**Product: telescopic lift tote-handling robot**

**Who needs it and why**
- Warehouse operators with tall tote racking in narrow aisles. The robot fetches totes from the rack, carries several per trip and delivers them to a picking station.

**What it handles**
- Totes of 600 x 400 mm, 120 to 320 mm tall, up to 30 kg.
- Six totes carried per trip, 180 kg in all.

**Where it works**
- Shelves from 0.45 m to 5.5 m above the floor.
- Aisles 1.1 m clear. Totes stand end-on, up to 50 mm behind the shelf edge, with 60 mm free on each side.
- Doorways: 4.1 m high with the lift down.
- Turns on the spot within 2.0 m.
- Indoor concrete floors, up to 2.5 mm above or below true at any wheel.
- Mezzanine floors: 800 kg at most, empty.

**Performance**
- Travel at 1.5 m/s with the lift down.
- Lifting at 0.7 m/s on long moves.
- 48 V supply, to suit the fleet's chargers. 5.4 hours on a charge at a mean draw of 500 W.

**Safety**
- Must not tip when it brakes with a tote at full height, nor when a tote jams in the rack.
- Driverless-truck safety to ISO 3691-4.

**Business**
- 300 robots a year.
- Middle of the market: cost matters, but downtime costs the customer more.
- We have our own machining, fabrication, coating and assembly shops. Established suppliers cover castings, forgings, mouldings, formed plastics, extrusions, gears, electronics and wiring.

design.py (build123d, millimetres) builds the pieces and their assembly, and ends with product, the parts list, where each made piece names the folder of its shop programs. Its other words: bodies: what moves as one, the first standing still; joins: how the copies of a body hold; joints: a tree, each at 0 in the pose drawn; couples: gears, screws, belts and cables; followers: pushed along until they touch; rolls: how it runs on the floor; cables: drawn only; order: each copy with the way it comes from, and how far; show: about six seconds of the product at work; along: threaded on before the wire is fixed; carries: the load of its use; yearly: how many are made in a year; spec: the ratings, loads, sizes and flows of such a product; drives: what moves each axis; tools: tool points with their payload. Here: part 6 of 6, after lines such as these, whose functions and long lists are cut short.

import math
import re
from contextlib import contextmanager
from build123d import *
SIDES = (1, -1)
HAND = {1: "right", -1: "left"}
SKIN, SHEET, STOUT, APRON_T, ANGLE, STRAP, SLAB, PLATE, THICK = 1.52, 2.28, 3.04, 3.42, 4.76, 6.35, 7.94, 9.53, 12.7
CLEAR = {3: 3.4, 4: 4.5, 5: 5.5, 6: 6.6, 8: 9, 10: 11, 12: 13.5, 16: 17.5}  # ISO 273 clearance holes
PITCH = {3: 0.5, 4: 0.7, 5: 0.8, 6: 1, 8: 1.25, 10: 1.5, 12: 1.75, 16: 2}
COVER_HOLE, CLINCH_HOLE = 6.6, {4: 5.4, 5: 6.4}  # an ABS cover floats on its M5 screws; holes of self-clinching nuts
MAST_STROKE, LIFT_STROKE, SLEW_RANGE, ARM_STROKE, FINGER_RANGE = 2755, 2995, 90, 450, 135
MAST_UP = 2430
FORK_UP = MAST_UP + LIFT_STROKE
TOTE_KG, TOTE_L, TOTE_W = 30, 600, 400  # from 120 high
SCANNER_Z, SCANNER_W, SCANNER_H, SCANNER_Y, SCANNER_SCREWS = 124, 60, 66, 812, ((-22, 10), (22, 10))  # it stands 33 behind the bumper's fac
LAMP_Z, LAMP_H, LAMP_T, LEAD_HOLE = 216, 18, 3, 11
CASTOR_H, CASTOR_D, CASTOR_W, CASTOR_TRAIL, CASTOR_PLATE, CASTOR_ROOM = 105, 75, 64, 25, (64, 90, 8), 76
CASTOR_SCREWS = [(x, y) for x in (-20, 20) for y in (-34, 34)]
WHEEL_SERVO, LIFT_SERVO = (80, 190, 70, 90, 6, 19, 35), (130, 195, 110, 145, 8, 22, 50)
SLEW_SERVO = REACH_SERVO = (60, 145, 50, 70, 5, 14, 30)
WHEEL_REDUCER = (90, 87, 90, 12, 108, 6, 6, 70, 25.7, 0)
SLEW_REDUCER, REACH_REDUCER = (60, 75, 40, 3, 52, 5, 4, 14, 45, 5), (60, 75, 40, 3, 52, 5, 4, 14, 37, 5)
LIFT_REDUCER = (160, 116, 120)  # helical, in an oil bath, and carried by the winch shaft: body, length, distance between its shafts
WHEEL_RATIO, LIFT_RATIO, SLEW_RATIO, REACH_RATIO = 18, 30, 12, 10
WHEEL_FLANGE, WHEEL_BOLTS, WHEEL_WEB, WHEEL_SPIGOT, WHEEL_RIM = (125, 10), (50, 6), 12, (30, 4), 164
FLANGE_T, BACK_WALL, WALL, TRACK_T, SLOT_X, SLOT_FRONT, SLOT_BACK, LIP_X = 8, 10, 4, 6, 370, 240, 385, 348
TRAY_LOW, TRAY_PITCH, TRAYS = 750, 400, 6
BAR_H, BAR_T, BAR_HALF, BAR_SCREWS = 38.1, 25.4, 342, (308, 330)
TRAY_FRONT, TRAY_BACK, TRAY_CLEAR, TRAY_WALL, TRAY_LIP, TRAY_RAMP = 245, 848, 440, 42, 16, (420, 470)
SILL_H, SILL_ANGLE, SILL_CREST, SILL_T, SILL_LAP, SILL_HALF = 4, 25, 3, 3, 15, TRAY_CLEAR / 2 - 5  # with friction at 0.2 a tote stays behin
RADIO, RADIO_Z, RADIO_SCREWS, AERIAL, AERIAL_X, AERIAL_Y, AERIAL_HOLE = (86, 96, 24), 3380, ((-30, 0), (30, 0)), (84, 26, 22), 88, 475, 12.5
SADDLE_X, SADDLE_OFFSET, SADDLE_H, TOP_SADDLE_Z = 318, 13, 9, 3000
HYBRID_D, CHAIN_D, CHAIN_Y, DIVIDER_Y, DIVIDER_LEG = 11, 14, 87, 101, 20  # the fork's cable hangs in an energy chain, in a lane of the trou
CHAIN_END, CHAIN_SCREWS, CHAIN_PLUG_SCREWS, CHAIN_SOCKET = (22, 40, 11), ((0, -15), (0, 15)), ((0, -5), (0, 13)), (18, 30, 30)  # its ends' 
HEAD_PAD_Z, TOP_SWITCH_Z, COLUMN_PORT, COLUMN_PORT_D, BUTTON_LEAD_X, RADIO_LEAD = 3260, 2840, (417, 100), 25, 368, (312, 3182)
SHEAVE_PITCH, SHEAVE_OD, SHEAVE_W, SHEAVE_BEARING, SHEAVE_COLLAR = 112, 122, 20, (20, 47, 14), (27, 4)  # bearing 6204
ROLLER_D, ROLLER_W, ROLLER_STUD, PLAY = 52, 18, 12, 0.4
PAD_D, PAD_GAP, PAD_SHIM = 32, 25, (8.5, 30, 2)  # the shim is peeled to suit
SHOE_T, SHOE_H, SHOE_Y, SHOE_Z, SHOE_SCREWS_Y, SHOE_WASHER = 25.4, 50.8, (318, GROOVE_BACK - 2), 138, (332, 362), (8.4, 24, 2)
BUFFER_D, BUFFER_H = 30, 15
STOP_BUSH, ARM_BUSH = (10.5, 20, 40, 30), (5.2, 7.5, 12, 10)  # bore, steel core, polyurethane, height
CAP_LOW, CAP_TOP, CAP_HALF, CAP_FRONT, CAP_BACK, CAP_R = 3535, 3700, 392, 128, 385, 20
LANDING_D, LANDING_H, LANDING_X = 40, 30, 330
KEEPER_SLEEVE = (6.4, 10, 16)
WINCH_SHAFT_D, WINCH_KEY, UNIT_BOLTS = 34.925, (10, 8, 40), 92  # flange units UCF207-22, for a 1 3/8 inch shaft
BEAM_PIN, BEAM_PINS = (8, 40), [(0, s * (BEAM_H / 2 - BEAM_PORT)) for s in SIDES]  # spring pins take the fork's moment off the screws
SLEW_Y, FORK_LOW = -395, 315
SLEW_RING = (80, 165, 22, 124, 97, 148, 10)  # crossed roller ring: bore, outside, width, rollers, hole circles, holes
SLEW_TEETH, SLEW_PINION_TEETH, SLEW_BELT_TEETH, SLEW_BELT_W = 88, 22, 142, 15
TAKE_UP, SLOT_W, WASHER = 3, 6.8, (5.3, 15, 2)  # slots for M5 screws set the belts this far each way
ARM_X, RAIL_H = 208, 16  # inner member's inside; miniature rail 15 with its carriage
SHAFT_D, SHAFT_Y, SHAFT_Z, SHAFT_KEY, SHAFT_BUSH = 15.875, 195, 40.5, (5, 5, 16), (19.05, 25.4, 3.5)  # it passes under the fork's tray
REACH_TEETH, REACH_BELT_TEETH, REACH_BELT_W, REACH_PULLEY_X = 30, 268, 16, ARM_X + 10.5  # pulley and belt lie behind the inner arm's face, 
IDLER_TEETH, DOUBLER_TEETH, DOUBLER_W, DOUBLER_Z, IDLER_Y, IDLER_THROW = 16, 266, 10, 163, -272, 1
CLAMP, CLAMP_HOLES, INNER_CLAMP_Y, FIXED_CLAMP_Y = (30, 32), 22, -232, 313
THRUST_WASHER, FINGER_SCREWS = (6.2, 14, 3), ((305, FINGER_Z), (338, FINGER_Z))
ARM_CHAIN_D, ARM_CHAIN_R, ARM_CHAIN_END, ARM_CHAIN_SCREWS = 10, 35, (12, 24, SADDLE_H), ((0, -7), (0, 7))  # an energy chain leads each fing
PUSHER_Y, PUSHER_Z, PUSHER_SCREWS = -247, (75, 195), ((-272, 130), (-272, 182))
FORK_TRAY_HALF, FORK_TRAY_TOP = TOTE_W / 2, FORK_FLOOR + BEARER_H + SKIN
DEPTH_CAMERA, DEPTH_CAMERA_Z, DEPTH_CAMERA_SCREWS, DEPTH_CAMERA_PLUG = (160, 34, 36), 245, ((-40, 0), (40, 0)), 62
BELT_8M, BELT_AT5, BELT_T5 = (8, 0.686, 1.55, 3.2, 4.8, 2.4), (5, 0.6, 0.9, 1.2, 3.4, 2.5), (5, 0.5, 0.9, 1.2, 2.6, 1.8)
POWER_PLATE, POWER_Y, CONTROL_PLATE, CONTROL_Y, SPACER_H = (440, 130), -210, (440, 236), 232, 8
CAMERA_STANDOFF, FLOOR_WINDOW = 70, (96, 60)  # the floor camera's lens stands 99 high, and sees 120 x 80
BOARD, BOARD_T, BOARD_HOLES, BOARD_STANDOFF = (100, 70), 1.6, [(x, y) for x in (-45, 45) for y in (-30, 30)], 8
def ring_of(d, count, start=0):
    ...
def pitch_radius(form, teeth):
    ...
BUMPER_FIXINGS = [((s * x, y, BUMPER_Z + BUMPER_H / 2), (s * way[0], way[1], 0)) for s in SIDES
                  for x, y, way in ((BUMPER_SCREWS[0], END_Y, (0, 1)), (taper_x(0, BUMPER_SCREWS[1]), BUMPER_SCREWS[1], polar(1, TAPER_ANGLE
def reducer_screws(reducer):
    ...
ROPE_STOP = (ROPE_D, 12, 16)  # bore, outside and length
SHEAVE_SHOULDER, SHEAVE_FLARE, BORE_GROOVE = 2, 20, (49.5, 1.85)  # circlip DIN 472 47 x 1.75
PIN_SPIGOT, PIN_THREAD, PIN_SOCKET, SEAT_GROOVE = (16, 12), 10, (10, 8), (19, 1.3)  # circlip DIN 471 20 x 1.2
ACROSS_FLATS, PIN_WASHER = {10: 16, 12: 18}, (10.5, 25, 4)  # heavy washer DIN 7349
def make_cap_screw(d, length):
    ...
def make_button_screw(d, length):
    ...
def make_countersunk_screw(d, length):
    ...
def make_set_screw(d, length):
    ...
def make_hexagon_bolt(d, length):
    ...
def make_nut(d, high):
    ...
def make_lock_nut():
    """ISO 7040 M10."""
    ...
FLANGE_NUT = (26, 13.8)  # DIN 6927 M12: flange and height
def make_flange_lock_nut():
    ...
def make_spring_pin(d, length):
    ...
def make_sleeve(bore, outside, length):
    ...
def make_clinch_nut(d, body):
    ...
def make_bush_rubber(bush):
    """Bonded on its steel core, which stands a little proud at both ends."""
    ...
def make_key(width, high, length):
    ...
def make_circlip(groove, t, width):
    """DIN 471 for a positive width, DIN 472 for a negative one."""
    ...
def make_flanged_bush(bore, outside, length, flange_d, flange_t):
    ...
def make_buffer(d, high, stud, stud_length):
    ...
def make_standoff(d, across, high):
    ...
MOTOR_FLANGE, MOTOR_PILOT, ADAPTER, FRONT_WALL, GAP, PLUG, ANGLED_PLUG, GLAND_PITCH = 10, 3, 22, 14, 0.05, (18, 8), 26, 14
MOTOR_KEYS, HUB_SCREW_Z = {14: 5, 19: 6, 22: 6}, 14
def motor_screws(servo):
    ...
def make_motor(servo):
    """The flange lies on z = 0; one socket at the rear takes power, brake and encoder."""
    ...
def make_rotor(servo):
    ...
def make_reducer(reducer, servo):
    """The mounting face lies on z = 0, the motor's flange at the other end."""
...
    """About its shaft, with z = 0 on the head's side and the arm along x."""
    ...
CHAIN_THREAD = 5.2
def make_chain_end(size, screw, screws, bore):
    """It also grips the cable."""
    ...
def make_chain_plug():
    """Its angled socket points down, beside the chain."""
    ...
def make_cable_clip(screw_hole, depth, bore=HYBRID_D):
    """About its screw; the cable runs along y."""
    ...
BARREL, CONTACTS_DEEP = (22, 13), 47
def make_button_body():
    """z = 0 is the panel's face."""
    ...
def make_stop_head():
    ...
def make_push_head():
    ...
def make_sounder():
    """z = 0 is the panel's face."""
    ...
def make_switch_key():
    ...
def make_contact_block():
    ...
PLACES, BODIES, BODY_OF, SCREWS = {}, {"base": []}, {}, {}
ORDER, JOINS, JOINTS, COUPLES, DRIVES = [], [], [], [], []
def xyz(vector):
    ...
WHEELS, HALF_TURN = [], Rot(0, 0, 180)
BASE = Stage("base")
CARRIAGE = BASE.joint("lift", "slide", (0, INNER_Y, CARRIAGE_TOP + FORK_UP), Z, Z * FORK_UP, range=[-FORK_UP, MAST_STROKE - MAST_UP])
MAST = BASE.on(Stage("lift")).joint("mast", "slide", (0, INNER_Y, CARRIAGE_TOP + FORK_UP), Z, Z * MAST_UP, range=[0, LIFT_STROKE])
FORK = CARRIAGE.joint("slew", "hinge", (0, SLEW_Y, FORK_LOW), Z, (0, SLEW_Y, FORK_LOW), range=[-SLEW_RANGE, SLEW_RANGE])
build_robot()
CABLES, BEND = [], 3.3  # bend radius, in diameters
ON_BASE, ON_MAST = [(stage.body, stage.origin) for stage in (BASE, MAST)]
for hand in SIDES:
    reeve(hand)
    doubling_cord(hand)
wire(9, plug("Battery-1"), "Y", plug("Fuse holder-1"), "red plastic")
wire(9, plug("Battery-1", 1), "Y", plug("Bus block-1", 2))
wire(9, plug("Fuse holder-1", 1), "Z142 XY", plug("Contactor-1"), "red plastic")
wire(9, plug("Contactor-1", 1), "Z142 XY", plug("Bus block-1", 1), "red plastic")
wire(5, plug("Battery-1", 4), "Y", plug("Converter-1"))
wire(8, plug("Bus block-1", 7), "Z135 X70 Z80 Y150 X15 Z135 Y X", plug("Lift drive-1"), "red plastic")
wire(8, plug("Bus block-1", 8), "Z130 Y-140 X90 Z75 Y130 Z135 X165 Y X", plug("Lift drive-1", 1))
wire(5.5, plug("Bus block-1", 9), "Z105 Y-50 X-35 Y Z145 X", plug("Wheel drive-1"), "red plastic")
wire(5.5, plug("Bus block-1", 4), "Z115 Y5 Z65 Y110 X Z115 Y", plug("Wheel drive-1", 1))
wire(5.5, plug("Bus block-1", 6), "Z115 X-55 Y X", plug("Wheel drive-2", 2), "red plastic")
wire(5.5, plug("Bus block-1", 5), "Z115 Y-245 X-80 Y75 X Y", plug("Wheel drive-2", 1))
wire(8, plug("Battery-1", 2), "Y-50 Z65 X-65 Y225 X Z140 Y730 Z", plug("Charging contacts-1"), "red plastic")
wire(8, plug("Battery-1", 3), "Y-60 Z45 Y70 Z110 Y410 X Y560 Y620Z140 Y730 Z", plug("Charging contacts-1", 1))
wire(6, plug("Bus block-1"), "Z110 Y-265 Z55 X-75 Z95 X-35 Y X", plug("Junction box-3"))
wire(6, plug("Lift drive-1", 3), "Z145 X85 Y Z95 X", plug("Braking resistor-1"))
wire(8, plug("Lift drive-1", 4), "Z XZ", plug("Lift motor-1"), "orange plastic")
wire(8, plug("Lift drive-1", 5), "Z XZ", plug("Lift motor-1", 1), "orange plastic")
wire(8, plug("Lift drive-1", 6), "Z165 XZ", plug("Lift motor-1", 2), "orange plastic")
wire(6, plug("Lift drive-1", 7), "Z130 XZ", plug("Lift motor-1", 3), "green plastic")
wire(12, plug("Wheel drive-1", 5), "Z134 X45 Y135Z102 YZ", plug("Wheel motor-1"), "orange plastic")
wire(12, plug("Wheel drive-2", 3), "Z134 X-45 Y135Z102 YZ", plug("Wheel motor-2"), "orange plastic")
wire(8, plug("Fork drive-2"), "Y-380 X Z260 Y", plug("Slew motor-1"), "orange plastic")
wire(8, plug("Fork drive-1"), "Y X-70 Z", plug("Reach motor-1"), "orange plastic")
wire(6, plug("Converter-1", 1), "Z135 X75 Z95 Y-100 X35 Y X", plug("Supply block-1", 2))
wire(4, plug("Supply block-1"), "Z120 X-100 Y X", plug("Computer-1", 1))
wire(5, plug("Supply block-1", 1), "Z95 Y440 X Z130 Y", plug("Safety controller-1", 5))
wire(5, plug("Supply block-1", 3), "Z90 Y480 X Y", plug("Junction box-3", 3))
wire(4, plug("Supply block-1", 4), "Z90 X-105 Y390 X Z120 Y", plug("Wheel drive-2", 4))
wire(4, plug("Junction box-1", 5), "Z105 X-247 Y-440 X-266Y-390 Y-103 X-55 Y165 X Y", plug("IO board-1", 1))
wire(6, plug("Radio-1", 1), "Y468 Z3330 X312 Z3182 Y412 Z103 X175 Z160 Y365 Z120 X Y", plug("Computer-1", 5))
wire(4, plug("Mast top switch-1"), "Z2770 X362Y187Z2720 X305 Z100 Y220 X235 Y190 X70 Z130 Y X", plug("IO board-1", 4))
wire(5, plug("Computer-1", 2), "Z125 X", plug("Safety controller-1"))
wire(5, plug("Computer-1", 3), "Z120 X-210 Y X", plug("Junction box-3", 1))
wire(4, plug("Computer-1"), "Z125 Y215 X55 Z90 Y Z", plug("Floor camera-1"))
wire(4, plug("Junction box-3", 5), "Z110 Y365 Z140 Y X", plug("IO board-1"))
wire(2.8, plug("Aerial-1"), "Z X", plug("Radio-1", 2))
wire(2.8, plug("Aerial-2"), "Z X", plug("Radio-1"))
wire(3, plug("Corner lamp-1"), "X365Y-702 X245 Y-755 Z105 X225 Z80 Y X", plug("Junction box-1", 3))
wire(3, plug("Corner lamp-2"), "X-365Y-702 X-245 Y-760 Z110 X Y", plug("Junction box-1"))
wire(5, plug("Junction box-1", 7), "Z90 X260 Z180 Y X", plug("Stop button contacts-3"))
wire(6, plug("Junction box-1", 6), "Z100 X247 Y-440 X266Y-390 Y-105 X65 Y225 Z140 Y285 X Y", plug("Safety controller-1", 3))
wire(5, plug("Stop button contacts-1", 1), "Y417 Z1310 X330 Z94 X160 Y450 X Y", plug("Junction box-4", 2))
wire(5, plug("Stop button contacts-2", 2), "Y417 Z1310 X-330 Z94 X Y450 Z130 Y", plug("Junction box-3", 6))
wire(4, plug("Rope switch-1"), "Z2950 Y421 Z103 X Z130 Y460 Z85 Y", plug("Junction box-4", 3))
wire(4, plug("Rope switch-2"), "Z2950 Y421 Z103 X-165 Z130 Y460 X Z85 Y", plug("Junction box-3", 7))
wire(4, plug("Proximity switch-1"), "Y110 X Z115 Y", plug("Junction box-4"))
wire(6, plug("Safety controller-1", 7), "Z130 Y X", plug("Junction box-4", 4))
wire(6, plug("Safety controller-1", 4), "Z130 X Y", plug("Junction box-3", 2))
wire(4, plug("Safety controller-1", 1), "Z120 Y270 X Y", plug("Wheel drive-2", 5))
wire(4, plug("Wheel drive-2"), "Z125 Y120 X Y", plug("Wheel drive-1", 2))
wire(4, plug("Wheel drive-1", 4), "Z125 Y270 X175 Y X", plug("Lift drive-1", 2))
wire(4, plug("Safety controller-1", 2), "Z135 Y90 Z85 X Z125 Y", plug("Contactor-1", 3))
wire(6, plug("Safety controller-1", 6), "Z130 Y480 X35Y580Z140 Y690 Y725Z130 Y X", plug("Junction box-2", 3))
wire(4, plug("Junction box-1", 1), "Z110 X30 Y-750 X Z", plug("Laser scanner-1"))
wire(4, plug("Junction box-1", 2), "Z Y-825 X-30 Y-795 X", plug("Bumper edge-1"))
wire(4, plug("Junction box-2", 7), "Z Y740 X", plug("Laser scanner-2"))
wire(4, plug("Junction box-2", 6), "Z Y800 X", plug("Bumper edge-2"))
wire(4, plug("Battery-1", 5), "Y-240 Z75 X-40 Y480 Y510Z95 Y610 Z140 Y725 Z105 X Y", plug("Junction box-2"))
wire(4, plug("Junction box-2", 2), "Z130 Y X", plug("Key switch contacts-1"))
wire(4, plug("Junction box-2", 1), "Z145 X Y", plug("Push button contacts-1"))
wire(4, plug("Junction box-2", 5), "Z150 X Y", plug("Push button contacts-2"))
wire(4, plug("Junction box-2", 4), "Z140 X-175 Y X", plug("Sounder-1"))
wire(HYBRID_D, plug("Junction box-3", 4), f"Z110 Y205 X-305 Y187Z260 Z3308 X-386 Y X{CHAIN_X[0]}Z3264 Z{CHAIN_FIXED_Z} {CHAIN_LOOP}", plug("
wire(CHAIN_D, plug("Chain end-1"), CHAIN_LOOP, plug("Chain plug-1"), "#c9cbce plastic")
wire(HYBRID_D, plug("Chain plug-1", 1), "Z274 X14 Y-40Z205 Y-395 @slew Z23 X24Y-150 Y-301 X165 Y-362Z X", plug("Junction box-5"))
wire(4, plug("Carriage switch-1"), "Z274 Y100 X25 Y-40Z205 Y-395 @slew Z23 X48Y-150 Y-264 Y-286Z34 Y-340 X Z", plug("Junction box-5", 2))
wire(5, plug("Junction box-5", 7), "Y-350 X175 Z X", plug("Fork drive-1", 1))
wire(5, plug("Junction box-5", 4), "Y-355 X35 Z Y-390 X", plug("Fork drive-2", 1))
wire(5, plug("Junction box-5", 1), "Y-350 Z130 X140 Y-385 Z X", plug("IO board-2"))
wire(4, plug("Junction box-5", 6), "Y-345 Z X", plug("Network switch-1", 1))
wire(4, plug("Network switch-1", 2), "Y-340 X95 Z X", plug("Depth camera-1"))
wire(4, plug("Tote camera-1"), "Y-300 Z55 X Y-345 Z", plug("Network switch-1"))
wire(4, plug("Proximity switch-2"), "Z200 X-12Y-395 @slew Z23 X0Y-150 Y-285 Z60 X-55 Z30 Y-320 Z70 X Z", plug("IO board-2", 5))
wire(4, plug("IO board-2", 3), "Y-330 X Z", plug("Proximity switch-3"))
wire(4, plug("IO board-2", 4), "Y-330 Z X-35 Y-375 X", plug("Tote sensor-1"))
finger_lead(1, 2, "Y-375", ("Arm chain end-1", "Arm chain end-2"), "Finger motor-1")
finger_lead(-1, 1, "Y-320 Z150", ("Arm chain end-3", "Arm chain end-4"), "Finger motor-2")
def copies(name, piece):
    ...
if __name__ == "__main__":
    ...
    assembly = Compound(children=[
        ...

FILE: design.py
        *copies("Winch key", make_key(*WINCH_KEY)),  # Winch key
        *copies("Flange bearing", make_flange_unit()),  # Flange bearing
        *copies("Flange bearing inner ring", make_flange_unit_ring()),  # Flange bearing inner ring
        *copies("Rope stop", make_sleeve(*ROPE_STOP)),  # Rope stop
        *copies("Battery", make_battery()),  # Battery
        *copies("Plate spacer", make_sleeve(5.3, 10, SPACER_H)),  # Plate spacer
        *copies("Fuse holder", make_unit("Fuse holder")),  # Fuse holder
        *copies("Contactor", make_unit("Contactor")),  # Contactor
        *copies("Bus block", make_unit("Bus block")),  # Bus block
        *copies("Converter", make_unit("Converter")),  # Converter
        *copies("Computer", make_unit("Computer")),  # Computer
        *copies("Safety controller", make_unit("Safety controller")),  # Safety controller
        *copies("Lift drive", make_unit("Lift drive")),  # Lift drive
        *copies("Wheel drive", make_unit("Wheel drive")),  # Wheel drive
        *copies("Standoff", make_standoff(3, 5.5, BOARD_STANDOFF)),  # Standoff
        *copies("Camera standoff", make_standoff(4, 8, CAMERA_STANDOFF)),  # Camera standoff
        *copies("Floor camera", make_unit("Floor camera")),  # Floor camera
        *copies("Braking resistor", make_unit("Braking resistor")),  # Braking resistor
        *copies("Charging contacts", make_unit("Charging contacts")),  # Charging contacts
        *copies("Grommet", make_flanged_bush(7, LEAD_HOLE, 3.4, 15, 1.5)),  # Grommet
        *copies("Laser scanner", make_scanner()),  # Laser scanner
        *copies("Bumper edge", make_bumper_edge()),  # Bumper edge
        *copies("Landing buffer", make_buffer(LANDING_D, LANDING_H, 8, 9)),  # Landing buffer
        *copies("Column grommet", make_flanged_bush(COLUMN_PORT_D - 4, COLUMN_PORT_D, WALL + 1, COLUMN_PORT_D + 4, 1.5)),  # Column grommet
        *copies("Cable saddle", make_cable_clip(5, 10)),  # Cable saddle
        *copies("Mast top switch", make_top_switch()),  # Mast top switch
        *copies("Rope switch", make_rope_switch()),  # Rope switch
        *copies("Rope switch lever", make_rope_switch_lever()),  # Rope switch lever
        *copies("Carriage switch", make_carriage_switch()),  # Carriage switch
        *copies("Proximity switch", make_barrel_sensor()),  # Proximity switch
        *copies("Sensor nut", make_nut(12, 6)),  # Sensor nut
        *copies("Track roller stud", make_roller_stud()),  # Track roller stud
        *copies("Track roller", make_track_roller()),  # Track roller
        *copies("Flange lock nut", make_flange_lock_nut()),  # Flange lock nut
        *copies("Pad shim", make_sleeve(*PAD_SHIM)),  # Pad shim
        *copies("Shoe washer", make_sleeve(*SHOE_WASHER)),  # Shoe washer
        *copies("Rope terminal", make_rope_terminal()),  # Rope terminal
        *copies("Nut M10", make_nut(10, 8.4)),  # Nut M10
        *copies("Lock nut M10", make_lock_nut()),  # Lock nut M10
        *copies("Spring pin", make_spring_pin(*BEAM_PIN)),  # Spring pin
        *copies("Ledge buffer", make_buffer(BUFFER_D, BUFFER_H, 8, 12)),  # Ledge buffer
        *copies("Sheave bearing outer ring", make_sleeve(28.7, *SHEAVE_BEARING[1:])),  # Sheave bearing outer ring
        *copies("Sheave bearing inner ring", make_sleeve(SHEAVE_BEARING[0], 28.6, SHEAVE_BEARING[2])),  # Sheave bearing inner ring
        *copies("Bore circlip", make_circlip(BORE_GROOVE[0], 1.75, -4.4)),  # Bore circlip
        *copies("Sheave circlip", make_circlip(SEAT_GROOVE[0], 1.2, 2.6)),  # Sheave circlip
        *copies("Pin washer", make_sleeve(*PIN_WASHER)),  # Pin washer
        *copies("Rope keeper", make_sleeve(*KEEPER_SLEEVE)),  # Rope keeper
        *copies("Stop bush core", make_sleeve(*STOP_BUSH[:2], STOP_BUSH[3])),  # Stop bush core
        *copies("Stop bush", make_bush_rubber(STOP_BUSH)),  # Stop bush
        *copies("Aerial", make_aerial()),  # Aerial
        *copies("Radio", make_radio()),  # Radio
        *copies("Stop button head", make_stop_head()),  # Stop button head
        *copies("Stop button", make_button_body()),  # Stop button
        *copies("Stop button nut", make_sleeve(BARREL[0], 29, 6)),  # Stop button nut
        *copies("Stop button contacts", make_contact_block()),  # Stop button contacts
        *copies("Cable clamp", make_cable_clip(CLEAR[5], 2 * SADDLE_H)),  # Cable clamp
        *copies("Chain end", make_chain_end(CHAIN_END, 4, CHAIN_SCREWS, HYBRID_D)),  # Chain end
        *copies("Chain plug", make_chain_plug()),  # Chain plug
        *copies("Slew bearing outer ring", make_slew_outer_ring()),  # Slew bearing outer ring
        *copies("Slew bearing inner ring", make_slew_inner_ring()),  # Slew bearing inner ring
        *copies("Slew reducer input", make_reducer_input(SLEW_REDUCER, SLEW_SERVO)),  # Slew reducer input
        *copies("Slew reducer output", make_reducer_output(SLEW_REDUCER, SLEW_SERVO)),  # Slew reducer output
        *copies("Slew reducer", make_reducer(SLEW_REDUCER, SLEW_SERVO)),  # Slew reducer
        *copies("Slew motor", make_motor(SLEW_SERVO)),  # Slew motor
        *copies("Slew motor rotor", make_rotor(SLEW_SERVO)),  # Slew motor rotor
        *copies("Slot washer", make_sleeve(*WASHER)),  # Slot washer
        *copies("Slew pinion", make_timing_pulley(BELT_8M, SLEW_PINION_TEETH, SLEW_BELT_W, SLEW_REDUCER[7], SLEW_REDUCER[9])),  # Slew pinion
        *copies("Slew belt", make_belt(BELT_8M, SLEW_BELT_TEETH, SLEW_BELT_W, SLEW_TEETH, SLEW_PINION_TEETH)),  # Slew belt
        *copies("Reach reducer input", make_reducer_input(REACH_REDUCER, REACH_SERVO)),  # Reach reducer input
        *copies("Reach reducer output", make_reducer_output(REACH_REDUCER, REACH_SERVO)),  # Reach reducer output
        *copies("Reach reducer", make_reducer(REACH_REDUCER, REACH_SERVO)),  # Reach reducer
        *copies("Reach motor", make_motor(REACH_SERVO)),  # Reach motor
        *copies("Reach motor rotor", make_rotor(REACH_SERVO)),  # Reach motor rotor
        *copies("Reach motor pulley", make_timing_pulley(BELT_AT5, REACH_TEETH, REACH_BELT_W, REACH_REDUCER[7], REACH_REDUCER[9])),  # Reach motor pulley
        *copies("Shaft key", make_key(*SHAFT_KEY)),  # Shaft key
        *copies("Reach shaft pulley", make_timing_pulley(BELT_AT5, REACH_TEETH, REACH_BELT_W, SHAFT_D, SHAFT_KEY[0])),  # Reach shaft pulley
        *copies("Reach belt", make_belt(BELT_AT5, REACH_BELT_TEETH, REACH_BELT_W, REACH_TEETH, REACH_TEETH)),  # Reach belt
        *copies("Shaft bush", make_flanged_bush(SHAFT_D + 0.05, SHAFT_BUSH[0], PLATE, *SHAFT_BUSH[1:])),  # Shaft bush
        *copies("Arm rail block", make_rail_block()),  # Arm rail block
        *copies("Arm rail", make_rail()),  # Arm rail
        *copies("Arm buffer core", make_sleeve(*ARM_BUSH[:2], ARM_BUSH[3])),  # Arm buffer core
        *copies("Arm buffer", make_bush_rubber(ARM_BUSH)),  # Arm buffer
        *copies("Lead clamp", make_cable_clip(CLEAR[5], 2 * SADDLE_H, 4)),  # Lead clamp
        *copies("Arm chain end", make_chain_end(ARM_CHAIN_END, 3, ARM_CHAIN_SCREWS, 4)),  # Arm chain end
        *copies("Idler", make_idler()),  # Idler
        *copies("Idler hub", make_idler_hub()),  # Idler hub
        *copies("Doubling belt", make_belt(BELT_T5, DOUBLER_TEETH, DOUBLER_W, IDLER_TEETH, IDLER_TEETH)),  # Doubling belt
        *copies("Belt clamp", make_belt_clamp()),  # Belt clamp
        *copies("Finger motor", make_finger_motor()),  # Finger motor
        *copies("Finger motor shaft", make_finger_shaft()),  # Finger motor shaft
        *copies("Thrust washer", make_sleeve(*THRUST_WASHER)),  # Thrust washer
        *copies("Tote camera", make_unit("Tote camera")),  # Tote camera
        *copies("Clinch nut M4", make_clinch_nut(4, 7.9)),  # Clinch nut M4
        *copies("Clinch nut M5", make_clinch_nut(5, 8.7)),  # Clinch nut M5
        *copies("Fork drive", make_unit("Fork drive")),  # Fork drive
        *copies("Network switch", make_unit("Network switch")),  # Network switch
        *copies("Depth camera", make_depth_camera()),  # Depth camera
        *copies("Tote sensor", make_barrel_sensor()),  # Tote sensor
        *copies("Corner lamp", make_corner_lamp()),  # Corner lamp

        *copies("Key switch lock", make_switch_key()),  # Key switch lock
        *copies("Key switch", make_button_body()),  # Key switch
        *copies("Key switch nut", make_sleeve(BARREL[0], 29, 6)),  # Key switch nut
        *copies("Key switch contacts", make_contact_block()),  # Key switch contacts
        *copies("Push button head", make_push_head()),  # Push button head
        *copies("Push button", make_button_body()),  # Push button
        *copies("Push button nut", make_sleeve(BARREL[0], 29, 6)),  # Push button nut
        *copies("Push button contacts", make_contact_block()),  # Push button contacts
        *copies("Sounder", make_sounder()),  # Sounder
        *copies("Sounder nut", make_sleeve(BARREL[0], 29, 6)),  # Sounder nut
        *copies("Bolt M10x25 with thread lock", make_hexagon_bolt(10, 25)),  # Bolt M10x25 with thread lock
        *copies("Bolt M12x25 with thread lock", make_hexagon_bolt(12, 25)),  # Bolt M12x25 with thread lock
        *copies("Bolt M12x30 with thread lock", make_hexagon_bolt(12, 30)),  # Bolt M12x30 with thread lock
        *copies("Button screw M3x6 with thread lock", make_button_screw(3, 6)),  # Button screw M3x6 with thread lock
        *copies("Button screw M4x6 with thread lock", make_button_screw(4, 6)),  # Button screw M4x6 with thread lock
        *copies("Button screw M4x8 with thread lock", make_button_screw(4, 8)),  # Button screw M4x8 with thread lock
        *copies("Button screw M4x10 with thread lock", make_button_screw(4, 10)),  # Button screw M4x10 with thread lock
        *copies("Button screw M4x16 with thread lock", make_button_screw(4, 16)),  # Button screw M4x16 with thread lock
        *copies("Button screw M5x8 with thread lock", make_button_screw(5, 8)),  # Button screw M5x8 with thread lock
        *copies("Button screw M5x10 with thread lock", make_button_screw(5, 10)),  # Button screw M5x10 with thread lock
        *copies("Button screw M5x12 with thread lock", make_button_screw(5, 12)),  # Button screw M5x12 with thread lock
        *copies("Button screw M5x16 with thread lock", make_button_screw(5, 16)),  # Button screw M5x16 with thread lock
        *copies("Button screw M5x25 with thread lock", make_button_screw(5, 25)),  # Button screw M5x25 with thread lock
        *copies("Button screw M5x30 with thread lock", make_button_screw(5, 30)),  # Button screw M5x30 with thread lock
        *copies("Button screw M8x12 with thread lock", make_button_screw(8, 12)),  # Button screw M8x12 with thread lock
        *copies("Button screw M8x30 with thread lock", make_button_screw(8, 30)),  # Button screw M8x30 with thread lock
        *copies("Button screw M8x35 with thread lock", make_button_screw(8, 35)),  # Button screw M8x35 with thread lock
        *copies("Button screw M8x40 with thread lock", make_button_screw(8, 40)),  # Button screw M8x40 with thread lock
        *copies("Cap screw M3x12 with thread lock", make_cap_screw(3, 12)),  # Cap screw M3x12 with thread lock
        *copies("Cap screw M4x8 with thread lock", make_cap_screw(4, 8)),  # Cap screw M4x8 with thread lock
        *copies("Cap screw M4x10 with thread lock", make_cap_screw(4, 10)),  # Cap screw M4x10 with thread lock
        *copies("Cap screw M4x12 with thread lock", make_cap_screw(4, 12)),  # Cap screw M4x12 with thread lock
        *copies("Cap screw M4x20 with thread lock", make_cap_screw(4, 20)),  # Cap screw M4x20 with thread lock
        *copies("Cap screw M4x40 with thread lock", make_cap_screw(4, 40)),  # Cap screw M4x40 with thread lock
        *copies("Cap screw M5x12 with thread lock", make_cap_screw(5, 12)),  # Cap screw M5x12 with thread lock
        *copies("Cap screw M5x16 with thread lock", make_cap_screw(5, 16)),  # Cap screw M5x16 with thread lock
        *copies("Cap screw M5x20 with thread lock", make_cap_screw(5, 20)),  # Cap screw M5x20 with thread lock
        *copies("Cap screw M5x25 with thread lock", make_cap_screw(5, 25)),  # Cap screw M5x25 with thread lock
        *copies("Cap screw M5x30 with thread lock", make_cap_screw(5, 30)),  # Cap screw M5x30 with thread lock
        *copies("Cap screw M5x55 with thread lock", make_cap_screw(5, 55)),  # Cap screw M5x55 with thread lock
        *copies("Cap screw M6x20 with thread lock", make_cap_screw(6, 20)),  # Cap screw M6x20 with thread lock
        *copies("Cap screw M6x25 with thread lock", make_cap_screw(6, 25)),  # Cap screw M6x25 with thread lock
        *copies("Cap screw M8x12 with thread lock", make_cap_screw(8, 12)),  # Cap screw M8x12 with thread lock
        *copies("Cap screw M8x16 with thread lock", make_cap_screw(8, 16)),  # Cap screw M8x16 with thread lock
        *copies("Cap screw M8x20 with thread lock", make_cap_screw(8, 20)),  # Cap screw M8x20 with thread lock
        *copies("Cap screw M8x25 with thread lock", make_cap_screw(8, 25)),  # Cap screw M8x25 with thread lock
        *copies("Cap screw M8x30 with thread lock", make_cap_screw(8, 30)),  # Cap screw M8x30 with thread lock
        *copies("Cap screw M10x25 with thread lock", make_cap_screw(10, 25)),  # Cap screw M10x25 with thread lock
        *copies("Cap screw M10x40 with thread lock", make_cap_screw(10, 40)),  # Cap screw M10x40 with thread lock
        *copies("Cap screw M12x40 with thread lock", make_cap_screw(12, 40)),  # Cap screw M12x40 with thread lock
        *copies("Countersunk screw M3x8 with thread lock", make_countersunk_screw(3, 8)),  # Countersunk screw M3x8 with thread lock
        *copies("Countersunk screw M3x10 with thread lock", make_countersunk_screw(3, 10)),  # Countersunk screw M3x10 with thread lock
        *copies("Countersunk screw M3x14 with thread lock", make_countersunk_screw(3, 14)),  # Countersunk screw M3x14 with thread lock
        *copies("Countersunk screw M4x16 with thread lock", make_countersunk_screw(4, 16)),  # Countersunk screw M4x16 with thread lock
        *copies("Countersunk screw M4x20 with thread lock", make_countersunk_screw(4, 20)),  # Countersunk screw M4x20 with thread lock
        *copies("Countersunk screw M4x22 with thread lock", make_countersunk_screw(4, 22)),  # Countersunk screw M4x22 with thread lock
        *copies("Countersunk screw M5x16 with thread lock", make_countersunk_screw(5, 16)),  # Countersunk screw M5x16 with thread lock
        *copies("Countersunk screw M5x30 with thread lock", make_countersunk_screw(5, 30)),  # Countersunk screw M5x30 with thread lock
        *copies("Countersunk screw M8x35 with thread lock", make_countersunk_screw(8, 35)),  # Countersunk screw M8x35 with thread lock
        *copies("Set screw M3x6 with thread lock", make_set_screw(3, 6)),  # Set screw M3x6 with thread lock
        *copies("Set screw M4x6 with thread lock", make_set_screw(4, 6)),  # Set screw M4x6 with thread lock
        *copies("Set screw M4x12 with thread lock", make_set_screw(4, 12)),  # Set screw M4x12 with thread lock
        *copies("Set screw M5x6 with thread lock", make_set_screw(5, 6)),  # Set screw M5x6 with thread lock
        *copies("Set screw M6x6 with thread lock", make_set_screw(6, 6)),  # Set screw M6x6 with thread lock
        *copies("Set screw M8x10 with thread lock", make_set_screw(8, 10)),  # Set screw M8x10 with thread lock
    ])

# ---------------------------------------------------------------- the product

DARK, BLACK, BLUE, PALE = "#303236 paint", "#1b1c1e paint", "#2440d8 paint", "#d9dcdf paint"
DARK_SHELL, BLUE_SHELL, ANODISED, ZINC = "#38393d plastic", "#2440d8 plastic", "anodised aluminium", "zinc steel"
S355, DC01, C45 = "structural steel S355", "steel DC01", "steel C45"
AL5052, AL6061, AL6063 = "aluminium 5052-H32", "aluminium 6061-T6", "aluminium 6063-T6"
MADE = {name: {"folder": name.lower().replace(" ", "_"), "material": material, "finish": finish} for material, finish, names in (
    (S355, DARK, "Floor plate, Chassis web, Cross member, Motor plate, Front apron, Rear apron, Scanner shelf, Rocker rib, Rocker lug, Mast cheek, Mast front plate, "
                 "Mast back plate, Drum shield, Side rib, Hood gusset, Rear castor pad, Rocker plate, Rocker boss, Front castor pad, Head beam, Head cheek, Head lug, Side lug"),
    (S355, BLACK, "Carriage plate, Rope anchor, Slew table, Boom, Boom flange, Column end plate, Foot plate, Top beam, Top cheek"),
    (S355, ZINC, "Nut plate, Stop block, Guide block, Backing plate, End washer, Finger, Finger bracket, Stop post"),
    (DC01, BLUE, "Right side cover, Left side cover, Well pan, Winch cover, Winch guard"),
    (DC01, BLACK, "Right sheave guard, Left sheave guard, Belt guard, Chain bracket"),
    (DC01, PALE, "Right button bracket, Left button bracket"),
    (C45, "blackened steel", "Rocker pin, Winch shaft, Right drum, Left drum, Sheave, Sheave pin, Cross shaft, Rack, Rack pinion"),
    (AL6063, ANODISED, "Right column, Left column, Carriage beam, Tray sill"),
    (AL6061, ANODISED, "Inner column, Cross bar, Tray rib, Tray guide, Slew pulley, Right fixed arm, Left fixed arm, Right middle arm, Left middle arm, Right inner arm, Left inner arm"),
    (AL6061, BLACK, "Fork floor"),
    (AL6061, "aluminium", "Reach mount, Slew mount, Clamp spacer, Nose plate, Nose post, Tray bearer, Ramp bearer"),
    (DC01, ZINC, "Pusher"),
    (AL5052, ANODISED, "Tray, Cable trough, Trough divider"),
    (AL5052, "aluminium", "Power plate, Control plate, Bulkhead, Lead shelf"),
    (AL5052, BLUE, "Mast trim, Nose lid"),
    ("stainless steel 304", "stainless steel", "Fork tray, Tote bridge"),
    ("acetal (POM)", "white plastic", "Slide pad, Guide shoe, Drum keeper"),
    ("ABS", DARK_SHELL, "Front hood, Rear hood"),
    ("ABS", BLUE_SHELL, "Top cap, Nose shell, Right side shell, Left side shell"),
    ("FR4", "green", "IO board"),
    (S355, DARK, "Walking beam, Walking beam lug")) for name in names.split(", ")}


def tapped(d, points, z0, z1):
    return [{"male": False, "d": d, "pitch": PITCH[d], "from": xyz((*p, z0)), "to": xyz((*p, z1))} for p in points]


def thread(male, d, z0, z1, pitch=None):
    return [{"male": male, "d": d, "pitch": pitch or PITCH[d], "from": [0, 0, z0], "to": [0, 0, z1]}]


def bought(what, material, finish, grams, threads=None, **words):
    return {"bought": what, "material": material, "finish": finish, "grams": grams, **({"threads": threads} if threads else {}), **words}


def cross_thread(d, start, end):
    return [{"male": False, "d": d, "pitch": PITCH[d], "from": xyz(start), "to": xyz(end)}]


def drive_unit(name, servo, reducer, ratio, rating, motor_grams, reducer_grams, output_threads=None):
    motor, gear = f"servo motor 48 V {rating}", f"planetary reducer {reducer[0]} mm, {ratio}:1"
    holes_in = tapped(servo[4], motor_screws(servo), -reducer[1], ADAPTER - 6 - reducer[1])
    if reducer is LIFT_REDUCER:
        gear = f"shaft-mounted helical gear reducer {ratio}:1, 450 N m, hollow shaft 1 3/8 inch, oil bath"
    else:
        holes_in += tapped(reducer[5], reducer_screws(reducer), 0, 1 - FRONT_WALL)
    hub_thread = cross_thread(5, *[(-r, 0, HUB_SCREW_Z - reducer[1]) for r in (servo[5] / 2, servo[5] / 2 + 8)])
    return {f"{name} motor": bought(motor, "aluminium", "black paint", 0.72 * motor_grams), f"{name} motor rotor": bought(motor, "steel", "steel", 0.28 * motor_grams),
            f"{name} reducer": bought(gear, "steel", "steel", 0.64 * reducer_grams, holes_in), f"{name} reducer input": bought(gear, "steel", "steel", 0.06 * reducer_grams, hub_thread),
            f"{name} reducer output": bought(gear, "steel", "steel", 0.3 * reducer_grams, output_threads)}


def pulley_piece(what, form, teeth, bore, grams):
    return bought(f"timing pulley {what}, {teeth} teeth, bore {bore}, keyway", "aluminium", "aluminium", grams, cross_thread(4, (0, -bore / 2, 0), (0, -pitch_radius(form, teeth) + 4, 0)))


def belt_piece(what, form, teeth, width, grams):
    return bought(f"timing belt {what}, {width} wide, endless, {form[0] * teeth} long, {teeth} teeth", "rubber", "black rubber", grams, flexible=True)


def bush_pieces(name, bush, core_grams, rubber_grams):
    what = f"polyurethane stop bush {bush[2]} x {bush[3]} on a steel core, bore {bush[0]}"
    return {f"{name} core": bought(what, "steel", ZINC, core_grams), name: bought(what, "polyurethane rubber", "black rubber", rubber_grams)}


def switch_pieces(name, what, moving, finish):
    return {name: bought(what, "PA6", "#d8c21c plastic" if name == "Stop button" else "black plastic", 14, thread(True, BARREL[0], -BARREL[1], -0.5, 1.5)),
            f"{name} {moving}": bought(what, "PA6", finish, 14), f"{name} nut": bought(what, "PA6", "grey plastic", 4, thread(False, BARREL[0], 0, 6, 1.5)),
            f"{name} contacts": bought(what, "PA6", "grey plastic", 28)}


CASTOR, WHEEL, FLANGE_UNIT = "twin-wheel swivel castor 75 mm, polyurethane, 350 kg", "drive wheel 200 x 60, polyurethane on cast iron, 600 kg", "flanged bearing unit UCF207-22, shaft 1 3/8 inch, bolts 92 apart"
ROLLER, RING, RAIL = "eccentric stud track roller 52 x 18, M12, sealed", "crossed roller bearing RU124, 80 x 165 x 22, static 50.9 kN", "profile rail and carriage miniature 15, long, 620 long, 6.37 kN"
IDLER, FINGER_DRIVE = "toothed idler T5, 16 teeth, on ball bearings and an eccentric hub, bore 5", "planetary gear motor 28 mm, 24 V, 60 rpm, 0.6 N m, encoder"
LIMIT_SWITCH, PANEL_SOUNDER = "safety limit switch 24 V with sprung roller lever, two positive-opening contacts", "buzzer 24 V 0.5 W, 90 dB, for a 22 mm hole"
BOUGHT = {
    **{name: {"bought": size} for name, size in SCREWS.items()},
    "Nut M10": {"bought": "ISO4032 M10"}, "Lock nut M10": {"bought": "ISO7040 M10"}, "Sensor nut": {"bought": "ISO4035 M12x1"},
    **{f"Clinch nut M{d}": {"bought": f"CLINCH M{d}"} for d in CLINCH_HOLE},
    "Flange lock nut": bought("all-metal prevailing-torque flange nut DIN 6927 M12", "steel", ZINC, 20, thread(False, 12, 0, FLANGE_NUT[1])),
    "Spring pin": bought("slotted spring pin ISO 8752 8 x 40, heavy duty, 42.76 kN", "spring steel", "oiled spring steel", 9.2),
    "Pad shim": bought("laminated peel shim ring 8.5 x 30 x 2", "stainless steel", "stainless steel", 10),
    "Shoe washer": bought("large washer ISO 7093 8.4 x 24 x 2", "steel", ZINC, 6.2),
    "Pin washer": bought("heavy washer DIN 7349 10.5 x 25 x 4", "steel", ZINC, 12.7),
    "Slot washer": bought("heavy washer DIN 7349 5.3 x 15 x 2", "steel", ZINC, 2.4),
    "Rope keeper": bought("steel round spacer M6 x 16, plain, outside 10", "steel", ZINC, 5.8),
    "Thrust washer": bought("bronze thrust washer 6.2 x 14 x 3", "sintered bronze", "bronze", 2.6),
    "Sheave bearing outer ring": {"bought": "BEARING 6204"}, "Sheave bearing inner ring": {"bought": "BEARING 6204"},
    "Bore circlip": bought("bore circlip DIN 472 47 x 1.75, groove 49.5 x 1.85", "spring steel", "blackened spring steel", 7.5),
    "Sheave circlip": bought("shaft circlip DIN 471 20 x 1.2, groove 19 x 1.3", "spring steel", "blackened spring steel", 1.3),
    "Rocker circlip": bought("shaft circlip DIN 471 25 x 1.2, groove 23.9 x 1.3", "spring steel", "blackened spring steel", 1.9),
    "Winch key": bought("parallel key DIN6885 A 10 x 8 x 40, steel C45", C45, "bright steel", 24),
    "Shaft key": bought("parallel key DIN6885 A 5 x 5 x 16, steel C45", C45, "bright steel", 2.9),
    "Rocker bush": bought("flanged sintered bush 25 x 30 x 20, flange 38 x 2", "sintered bronze", "bronze", 38),
    "Shaft bush": bought("flanged sintered bush 5/8 x 3/4 x 3/8 inch", "sintered bronze", "bronze", 13),
    "Plate spacer": bought("aluminium round spacer M5 x 8, plain, outside 10", "aluminium", "aluminium", 1.2),
    "Standoff": bought("brass board standoff M3, 8 high, with stud", "brass", "brass", 1.7,
                       thread(True, 3, 0, -6) + thread(False, 3, BOARD_STANDOFF, BOARD_STANDOFF - 6)),
    "Camera standoff": bought("steel standoff M4, 70 high, with stud", "steel", ZINC, 30, thread(True, 4, 0, -8) + thread(False, 4, CAMERA_STANDOFF, CAMERA_STANDOFF - 8)),
    "Landing buffer": bought("rubber bump stop 40 x 30, stud M8", "rubber", "black rubber", 62, thread(True, 8, 0, -9)),
    "Ledge buffer": bought("rubber bump stop 30 x 15, stud M8", "rubber", "black rubber", 24, thread(True, 8, 0, -12)),
    **bush_pieces("Stop bush", STOP_BUSH, 53, 33), **bush_pieces("Arm buffer", ARM_BUSH, 1.8, 0.7),
    "Castor plate": bought(CASTOR, "steel", ZINC, 460, tapped(8, CASTOR_SCREWS, CASTOR_H, CASTOR_H - CASTOR_PLATE[2])),
    "Castor fork": bought(CASTOR, "steel", BLACK, 500), "Castor wheel": bought(CASTOR, "polyurethane on steel", "#c8202a plastic", 900),
    "Drive wheel hub": bought(WHEEL, "cast iron", "grey paint", 3700), "Drive tyre": bought(WHEEL, "polyurethane", "#26262a plastic", 750),
    **drive_unit("Wheel", WHEEL_SERVO, WHEEL_REDUCER, WHEEL_RATIO, "1 kW, 3.18 N m, 3000 rpm, with 3.2 N m brake and encoder", 4100, 4600,
                 tapped(8, ring_of(*WHEEL_BOLTS), WHEEL_REDUCER[8], WHEEL_REDUCER[8] - 16)),
    **drive_unit("Lift", LIFT_SERVO, LIFT_REDUCER, LIFT_RATIO, "2 kW, 6.4 N m, 3000 rpm, with 16 N m brake and absolute encoder", 10500, 15000,
                 cross_thread(8, *[(-d / 2, 0, HOLLOW_SCREW_Z) for d in (WINCH_SHAFT_D, HOLLOW_SHAFT_D)])),
    **drive_unit("Slew", SLEW_SERVO, SLEW_REDUCER, SLEW_RATIO, "400 W, 1.27 N m, 3000 rpm, with brake and absolute encoder", 1900, 1300),
    **drive_unit("Reach", REACH_SERVO, REACH_REDUCER, REACH_RATIO, "400 W, 1.27 N m, 3000 rpm, with brake and absolute encoder", 1900, 1200),
    "Flange bearing": bought(FLANGE_UNIT, "cast iron", "green paint", 1284),
    "Flange bearing inner ring": bought(FLANGE_UNIT, "bearing steel 100Cr6", "bright steel", 216, cross_thread(6, (-UNIT_RING[0] / 2, 0, UNIT_GRUB_Z), (-UNIT_RING[1] / 2, 0, UNIT_GRUB_Z))),
    "Track roller stud": bought(ROLLER, "bearing steel", "steel", 98, thread(True, ROLLER_STUD, -ECCENTRIC_L, -ROLLER_SHANK)), "Track roller": bought(ROLLER, "bearing steel", "steel", 230),
    "Rope stop": bought("swaged end stop for 5 mm wire rope", "copper", "copper", 12),
    "Rope terminal": bought("swaged threaded terminal M10 for 5 mm wire rope", "stainless steel", "steel", 75, thread(True, 10, TERMINAL_THREAD[1], TERMINAL_THREAD[0])),
    "Slew bearing outer ring": bought(RING, "bearing steel", "ground steel", 1479),
    "Slew bearing inner ring": bought(RING, "bearing steel", "ground steel", 1121, tapped(5, ring_of(SLEW_RING[4], SLEW_RING[6]), 0, SLEW_RING[2])),
    "Arm rail": bought(RAIL, "bearing steel", "ground steel", 657),
    "Arm rail block": bought(RAIL, "bearing steel", "ground steel", 92, tapped(3, RAIL_BLOCK_HOLES, RAIL_H, RAIL_H - 4)),
    "Slew pinion": pulley_piece("HTD 8M", BELT_8M, SLEW_PINION_TEETH, SLEW_REDUCER[7], 96),
    "Reach motor pulley": pulley_piece("AT5", BELT_AT5, REACH_TEETH, REACH_REDUCER[7], 76), "Reach shaft pulley": pulley_piece("AT5", BELT_AT5, REACH_TEETH, SHAFT_D, 74),
    "Slew belt": belt_piece("HTD 8M", BELT_8M, SLEW_BELT_TEETH, SLEW_BELT_W, 95), "Reach belt": belt_piece("AT5", BELT_AT5, REACH_BELT_TEETH, REACH_BELT_W, 74),
    "Doubling belt": belt_piece("T5", BELT_T5, DOUBLER_TEETH, DOUBLER_W, 32),
    "Idler": bought(IDLER, "aluminium", "aluminium", 15), "Idler hub": bought(IDLER, "steel", "steel", 9),
    "Belt clamp": bought("toothed clamp plate for a T5 belt, 10 wide", "aluminium", "aluminium", 15, tapped(4, [(0, s * CLAMP_HOLES / 2) for s in SIDES], 0, BELT_CLAMP_T)),
    "Finger motor": bought(FINGER_DRIVE, "steel and zinc", "steel", 185, tapped(3, ring_of(FINGER_MOTOR[3], 2, 90), 0, -5)), "Finger motor shaft": bought(FINGER_DRIVE, C45, "steel", 5.3),
    "Battery": bought("LiFePO4 battery pack 48 V 72 Ah with BMS, protection, thermistors, and fuses in its charging and auxiliary ports", "steel case", BLACK, 35000),
    **{name: bought(what, "PA6" if "plastic" in finish else "aluminium", finish, grams) for name, what, finish, grams in (
        ("Fuse holder", "bolt-down fuse 125 A 58 V in its holder", "black plastic", 110),
        ("Contactor", "DC contactor 150 A, 24 V coil, with mirror contact and precharge resistor", "black plastic", 400),
        ("Bus block", "two-pole distribution block 160 A with branch fuses", "grey plastic", 210),
        ("Converter", "DC-DC converter 48 V to 24 V, 300 W", "aluminium", 450),
        ("Supply block", "24 V distribution block with five electronic fuses", "grey plastic", 140),
        ("Network switch", "four-port Ethernet switch 24 V 3 W, with power over Ethernet", "black paint", 120),
        ("Computer", "fanless industrial computer 24 V 25 W with CAN, powered Ethernet ports and gyro", "black paint", 900),
        ("Safety controller", "two-channel safety controller 24 V 4 W, with speed monitor and 4 A outputs", "yellow plastic", 300),
        ("Lift drive", "servo drive 48 V, 55 A, 140 A peak, CAN, STO, brake output and chopper", "black paint", 900),
        ("Wheel drive", "servo drive 48 V, 28 A, 70 A peak, CAN, STO, brake output", "black paint", 450),
        ("Fork drive", "servo drive 48 V, 12 A, 30 A peak, CAN, STO, brake output", "black paint", 260),
        ("Braking resistor", "aluminium-housed braking resistor 1.5 ohm 300 W", "aluminium", 700),
        ("Junction box", "junction box with eight keyed sockets", "grey plastic", 110),
        ("Floor camera", "floor-code camera 24 V 4 W with ring light", "black paint", 220),
        ("Tote camera", "tote-code camera 24 V 3 W with lamp, focus 70 to 130 mm", "black paint", 110),
        ("Charging contacts", "two-pole charging contact block 60 V 60 A", "black plastic", 380))},
    "Laser scanner": bought("safety laser scanner 24 V 4 W", "aluminium", "black plastic", 300, tapped(4, SCANNER_SCREWS, 0, 10)),
    "Bumper edge": bought("pressure-sensitive safety edge 40 x 20 on its curved rail", "rubber on aluminium", "#1f2022 plastic", 1100,
                          [hole for p, way in BUMPER_FIXINGS for hole in cross_thread(5, p, Vector(p) + Vector(way) * 12)]),
    "Corner lamp": bought("self-adhesive LED strip 24 V 2 W", "silicone", "white plastic", 8),
    "Radio": bought("wireless LAN client 24 V 5 W", "aluminium", "#c9cbce paint", 260, tapped(4, RADIO_SCREWS, 0, 10)),
    "Aerial": bought("low-profile wireless LAN aerial, M12 stud", "ABS", "black plastic", 60, thread(True, 12, 0, -16, 1)),
    "Depth camera": bought("depth camera 24 V 5 W", "aluminium", "#2a2b30 paint", 320, tapped(4, DEPTH_CAMERA_SCREWS, 0, 10)),
    "Proximity switch": bought("inductive proximity switch M12 x 1, 24 V, 4 mm", "brass", "nickel", 28, thread(True, 12, -0.5, 2 - SWITCH_L, 1)),
    "Tote sensor": bought("diffuse photoelectric sensor M12 x 1, 24 V", "brass", "nickel", 28, thread(True, 12, -0.5, 2 - SWITCH_L, 1)),
    "Mast top switch": bought("inductive proximity switch, block form, 24 V, 5 mm", "PBT", "black plastic", 45, tapped(4, [(0, s * 10) for s in SIDES], 0, 10)),
    "Carriage switch": bought("inductive proximity switch, flat form, 24 V, 5 mm", "PBT", "black plastic", 20),
    "Rope switch": bought(LIMIT_SWITCH, "PBT", "yellow plastic", 90), "Rope switch lever": bought(LIMIT_SWITCH, "steel", ZINC, 40),
    "Cable saddle": bought("cable saddle 11 mm with M5 insert", "PA6", "black plastic", 7, thread(False, 5, 0, 10)),
    "Grommet": bought("push-in rubber grommet for an 11 mm hole, bore 7", "rubber", "black rubber", 0.5),
    "Plate grommet": bought("push-in rubber grommet for a 40 mm hole, bore 34", "rubber", "black rubber", 5.5),
    "Column grommet": bought("push-in rubber grommet for a 25 mm hole, bore 21", "rubber", "black rubber", 1.5),
    "Cable clamp": bought("cable clamp 11 mm for an M5 screw", "PA6", "black plastic", 6),
    "Chain end": bought("end bracket with strain relief for an energy chain of bend radius 55", "PA6", "black plastic", 25, tapped(4, CHAIN_SCREWS, 0, CHAIN_THREAD)),
    "Chain plug": bought("end bracket with hybrid connector for an energy chain of bend radius 55", "PA6", "black plastic", 60, tapped(4, CHAIN_PLUG_SCREWS, 0, CHAIN_THREAD)),
    "Arm chain end": bought("end bracket with strain relief for an energy chain of bend radius 35", "PA6", "black plastic", 5, tapped(3, ARM_CHAIN_SCREWS, 0, CHAIN_THREAD)),
    "Lead clamp": bought("cable clamp 4 mm for an M5 screw", "PA6", "black plastic", 7),
    **switch_pieces("Stop button", "latching emergency stop button for a 22 mm hole, 40 mm mushroom, two NC contacts", "head", "red plastic"),

    **switch_pieces("Push button", "momentary push button 24 V for a 22 mm hole, two NO contacts", "head", "blue plastic"),
    "Sounder": bought(PANEL_SOUNDER, "PA6", "black plastic", 30, thread(True, BARREL[0], -BARREL[1], -0.5, 1.5)),
    "Sounder nut": bought(PANEL_SOUNDER, "PA6", "grey plastic", 4, thread(False, BARREL[0], 0, 6, 1.5)),
    **switch_pieces("Key switch", "on-off key switch for a 22 mm hole", "lock", "chrome")}

PICK = TRAY_LOW + 4 * TRAY_PITCH + BAR_H / 2 + SHEET + SILL_H - FORK_LOW - FORK_TRAY_TOP  # the fork's tray level with the fifth tray's sill
STOW = (TRAY_BACK - TOTE_L - SLEW_Y - PUSHER_Y) / 2  # the tote stands against the tray's rear lip
GRIP, RELEASE = [{f"{side} finger": angle for side in HAND.values()} for angle in (FINGER_RANGE, 0)]

product = {
    "name": "Telescopic lift tote-handling robot",
    "yearly": 300,
    "pieces": {**MADE, **BOUGHT},
    "bodies": BODIES,
    "joins": JOINS,
    "joints": JOINTS,
    "couples": COUPLES,
    "followers": [{"joint": "mast", "between": ["Foot plate-1", "Landing buffer-1"], "toward": -1}],  # it rests on its buffers until the carriage, at the top of its own stroke, takes it along
    "drives": DRIVES,
    "rolls": {"along": [0, 1, 0], "wheels": WHEELS},
    "tools": [{"on": "Fork tray-1", "at": xyz(FORK.origin + (0, PUSHER_Y + TOTE_L / 2, FORK_TRAY_TOP)), "payload_kg": TOTE_KG}],
    "carries": [{"on": [f"Tray-{k + 1}"], "newtons": 10 * TOTE_KG} for k in range(TRAYS)],
    # Rails. 48 V: the battery, 125 A, by 25 mm2 single cores (9 across) through the fuse and the contactor to the bus block, whose fused branches feed the lift drive
    #   (80 A, two cores of 16 mm2, 8 across), each wheel drive (40 A, two of 6 mm2, 5.5 across) and the left mast box (16 A). The battery's own fused ports take the converter
    #   (10 A) and the charging contacts (60 A, two of 16 mm2), which are dead until it finds a charger; the key switch wakes it through the rear box.
    #   24 V: the converter, 12.5 A, to the supply block, with a fuse each for the computer (2 A), the safety controller (6 A), the base's drives and brakes (4 A) and the
    #   left mast box (4 A), which passes it on to the base's IO board and to the fork. 24 V for the finger motors: a 4 A output of the safety controller. 3.3 V: on each IO board, 50 mA.
    # Motors. Lift (55 A, 140 A peak): lift drive, three cores of 16 mm2 and a lead for encoder and brake; its chopper feeds the braking resistor. Wheels (28 A, 70 A peak):
    #   wheel drives, 12 mm cables. Slew and reach (12 A, 30 A peak): fork drives, 8 mm cables. Each of these cables also carries its motor's encoder and its 24 V brake.
    #   Fingers (1.5 A peak): the fork's IO board, 4 mm leads in the arms' energy chains.
    # Sensors. Floor camera and radio: the computer's powered Ethernet ports. Mast top switch and lamps: the base's IO board, which has two inputs spare. Slew, reach and tote
    #   switches: the fork's IO board. Tote and depth cameras: the fork's network switch. The hybrid cable in the mast's energy chain carries that switch's Ethernet,
    #   48 V, both 24 V rails, CAN, both STO channels and the carriage switch.
    # Stop circuit. Three stop buttons, two bumpers, two scanners, both rope switches, the mast-down switch and the carriage switch go to the safety controller by the junction
    #   boxes. The drives first brake on a ramp; then it takes STO from the five servo drives and their supply from the two finger motors, and drops the contactor, and
    #   the brakes close (stop category 1). Only the reset button starts them again, after the sounder's warning. With the key on, the brake release button frees the wheels
    #   while it is held; held with the reset button, it frees the hoist, to be wound by spanner. No unit has a fan.
    # Speeds. While the mast-down switch is open, the safety controller holds travel to 0.3 m/s and the ramps to 0.5 m/s2. Otherwise the ramps are 1 m/s2, and the brakes give 1.7.
    #   By its absolute encoder the lift passes at 0.2 m/s, up and down, within 30 mm of where the carriage takes up the inner mast and of either end of its travel.
    "cables": CABLES,
    "order": ORDER,
    "show": [{"move": {"roll": -600}, "seconds": 1},
             {"move": {"slew": SLEW_RANGE}, "seconds": 0.8},
             {"move": {"reach": ARM_STROKE}, "seconds": 0.7},
             {"move": GRIP, "seconds": 0.3},
             {"move": {"reach": 0}, "seconds": 0.7},
             {"move": {"slew": 0}, "seconds": 0.8},
             {"move": {"lift": PICK - FORK_UP, **RELEASE}, "seconds": 2},
             {"move": {"reach": STOW}, "seconds": 0.7},
             {"move": {"reach": 0}, "seconds": 0.6},
             {"move": {"lift": -FORK_UP, "roll": 0}, "seconds": 1.2}],
    "spec": {"grams": 670000, "size": [1000, 1750, CAP_TOP + MAST_UP], "volts": 48, "watts": 500, "run_hours": 5.4},
}
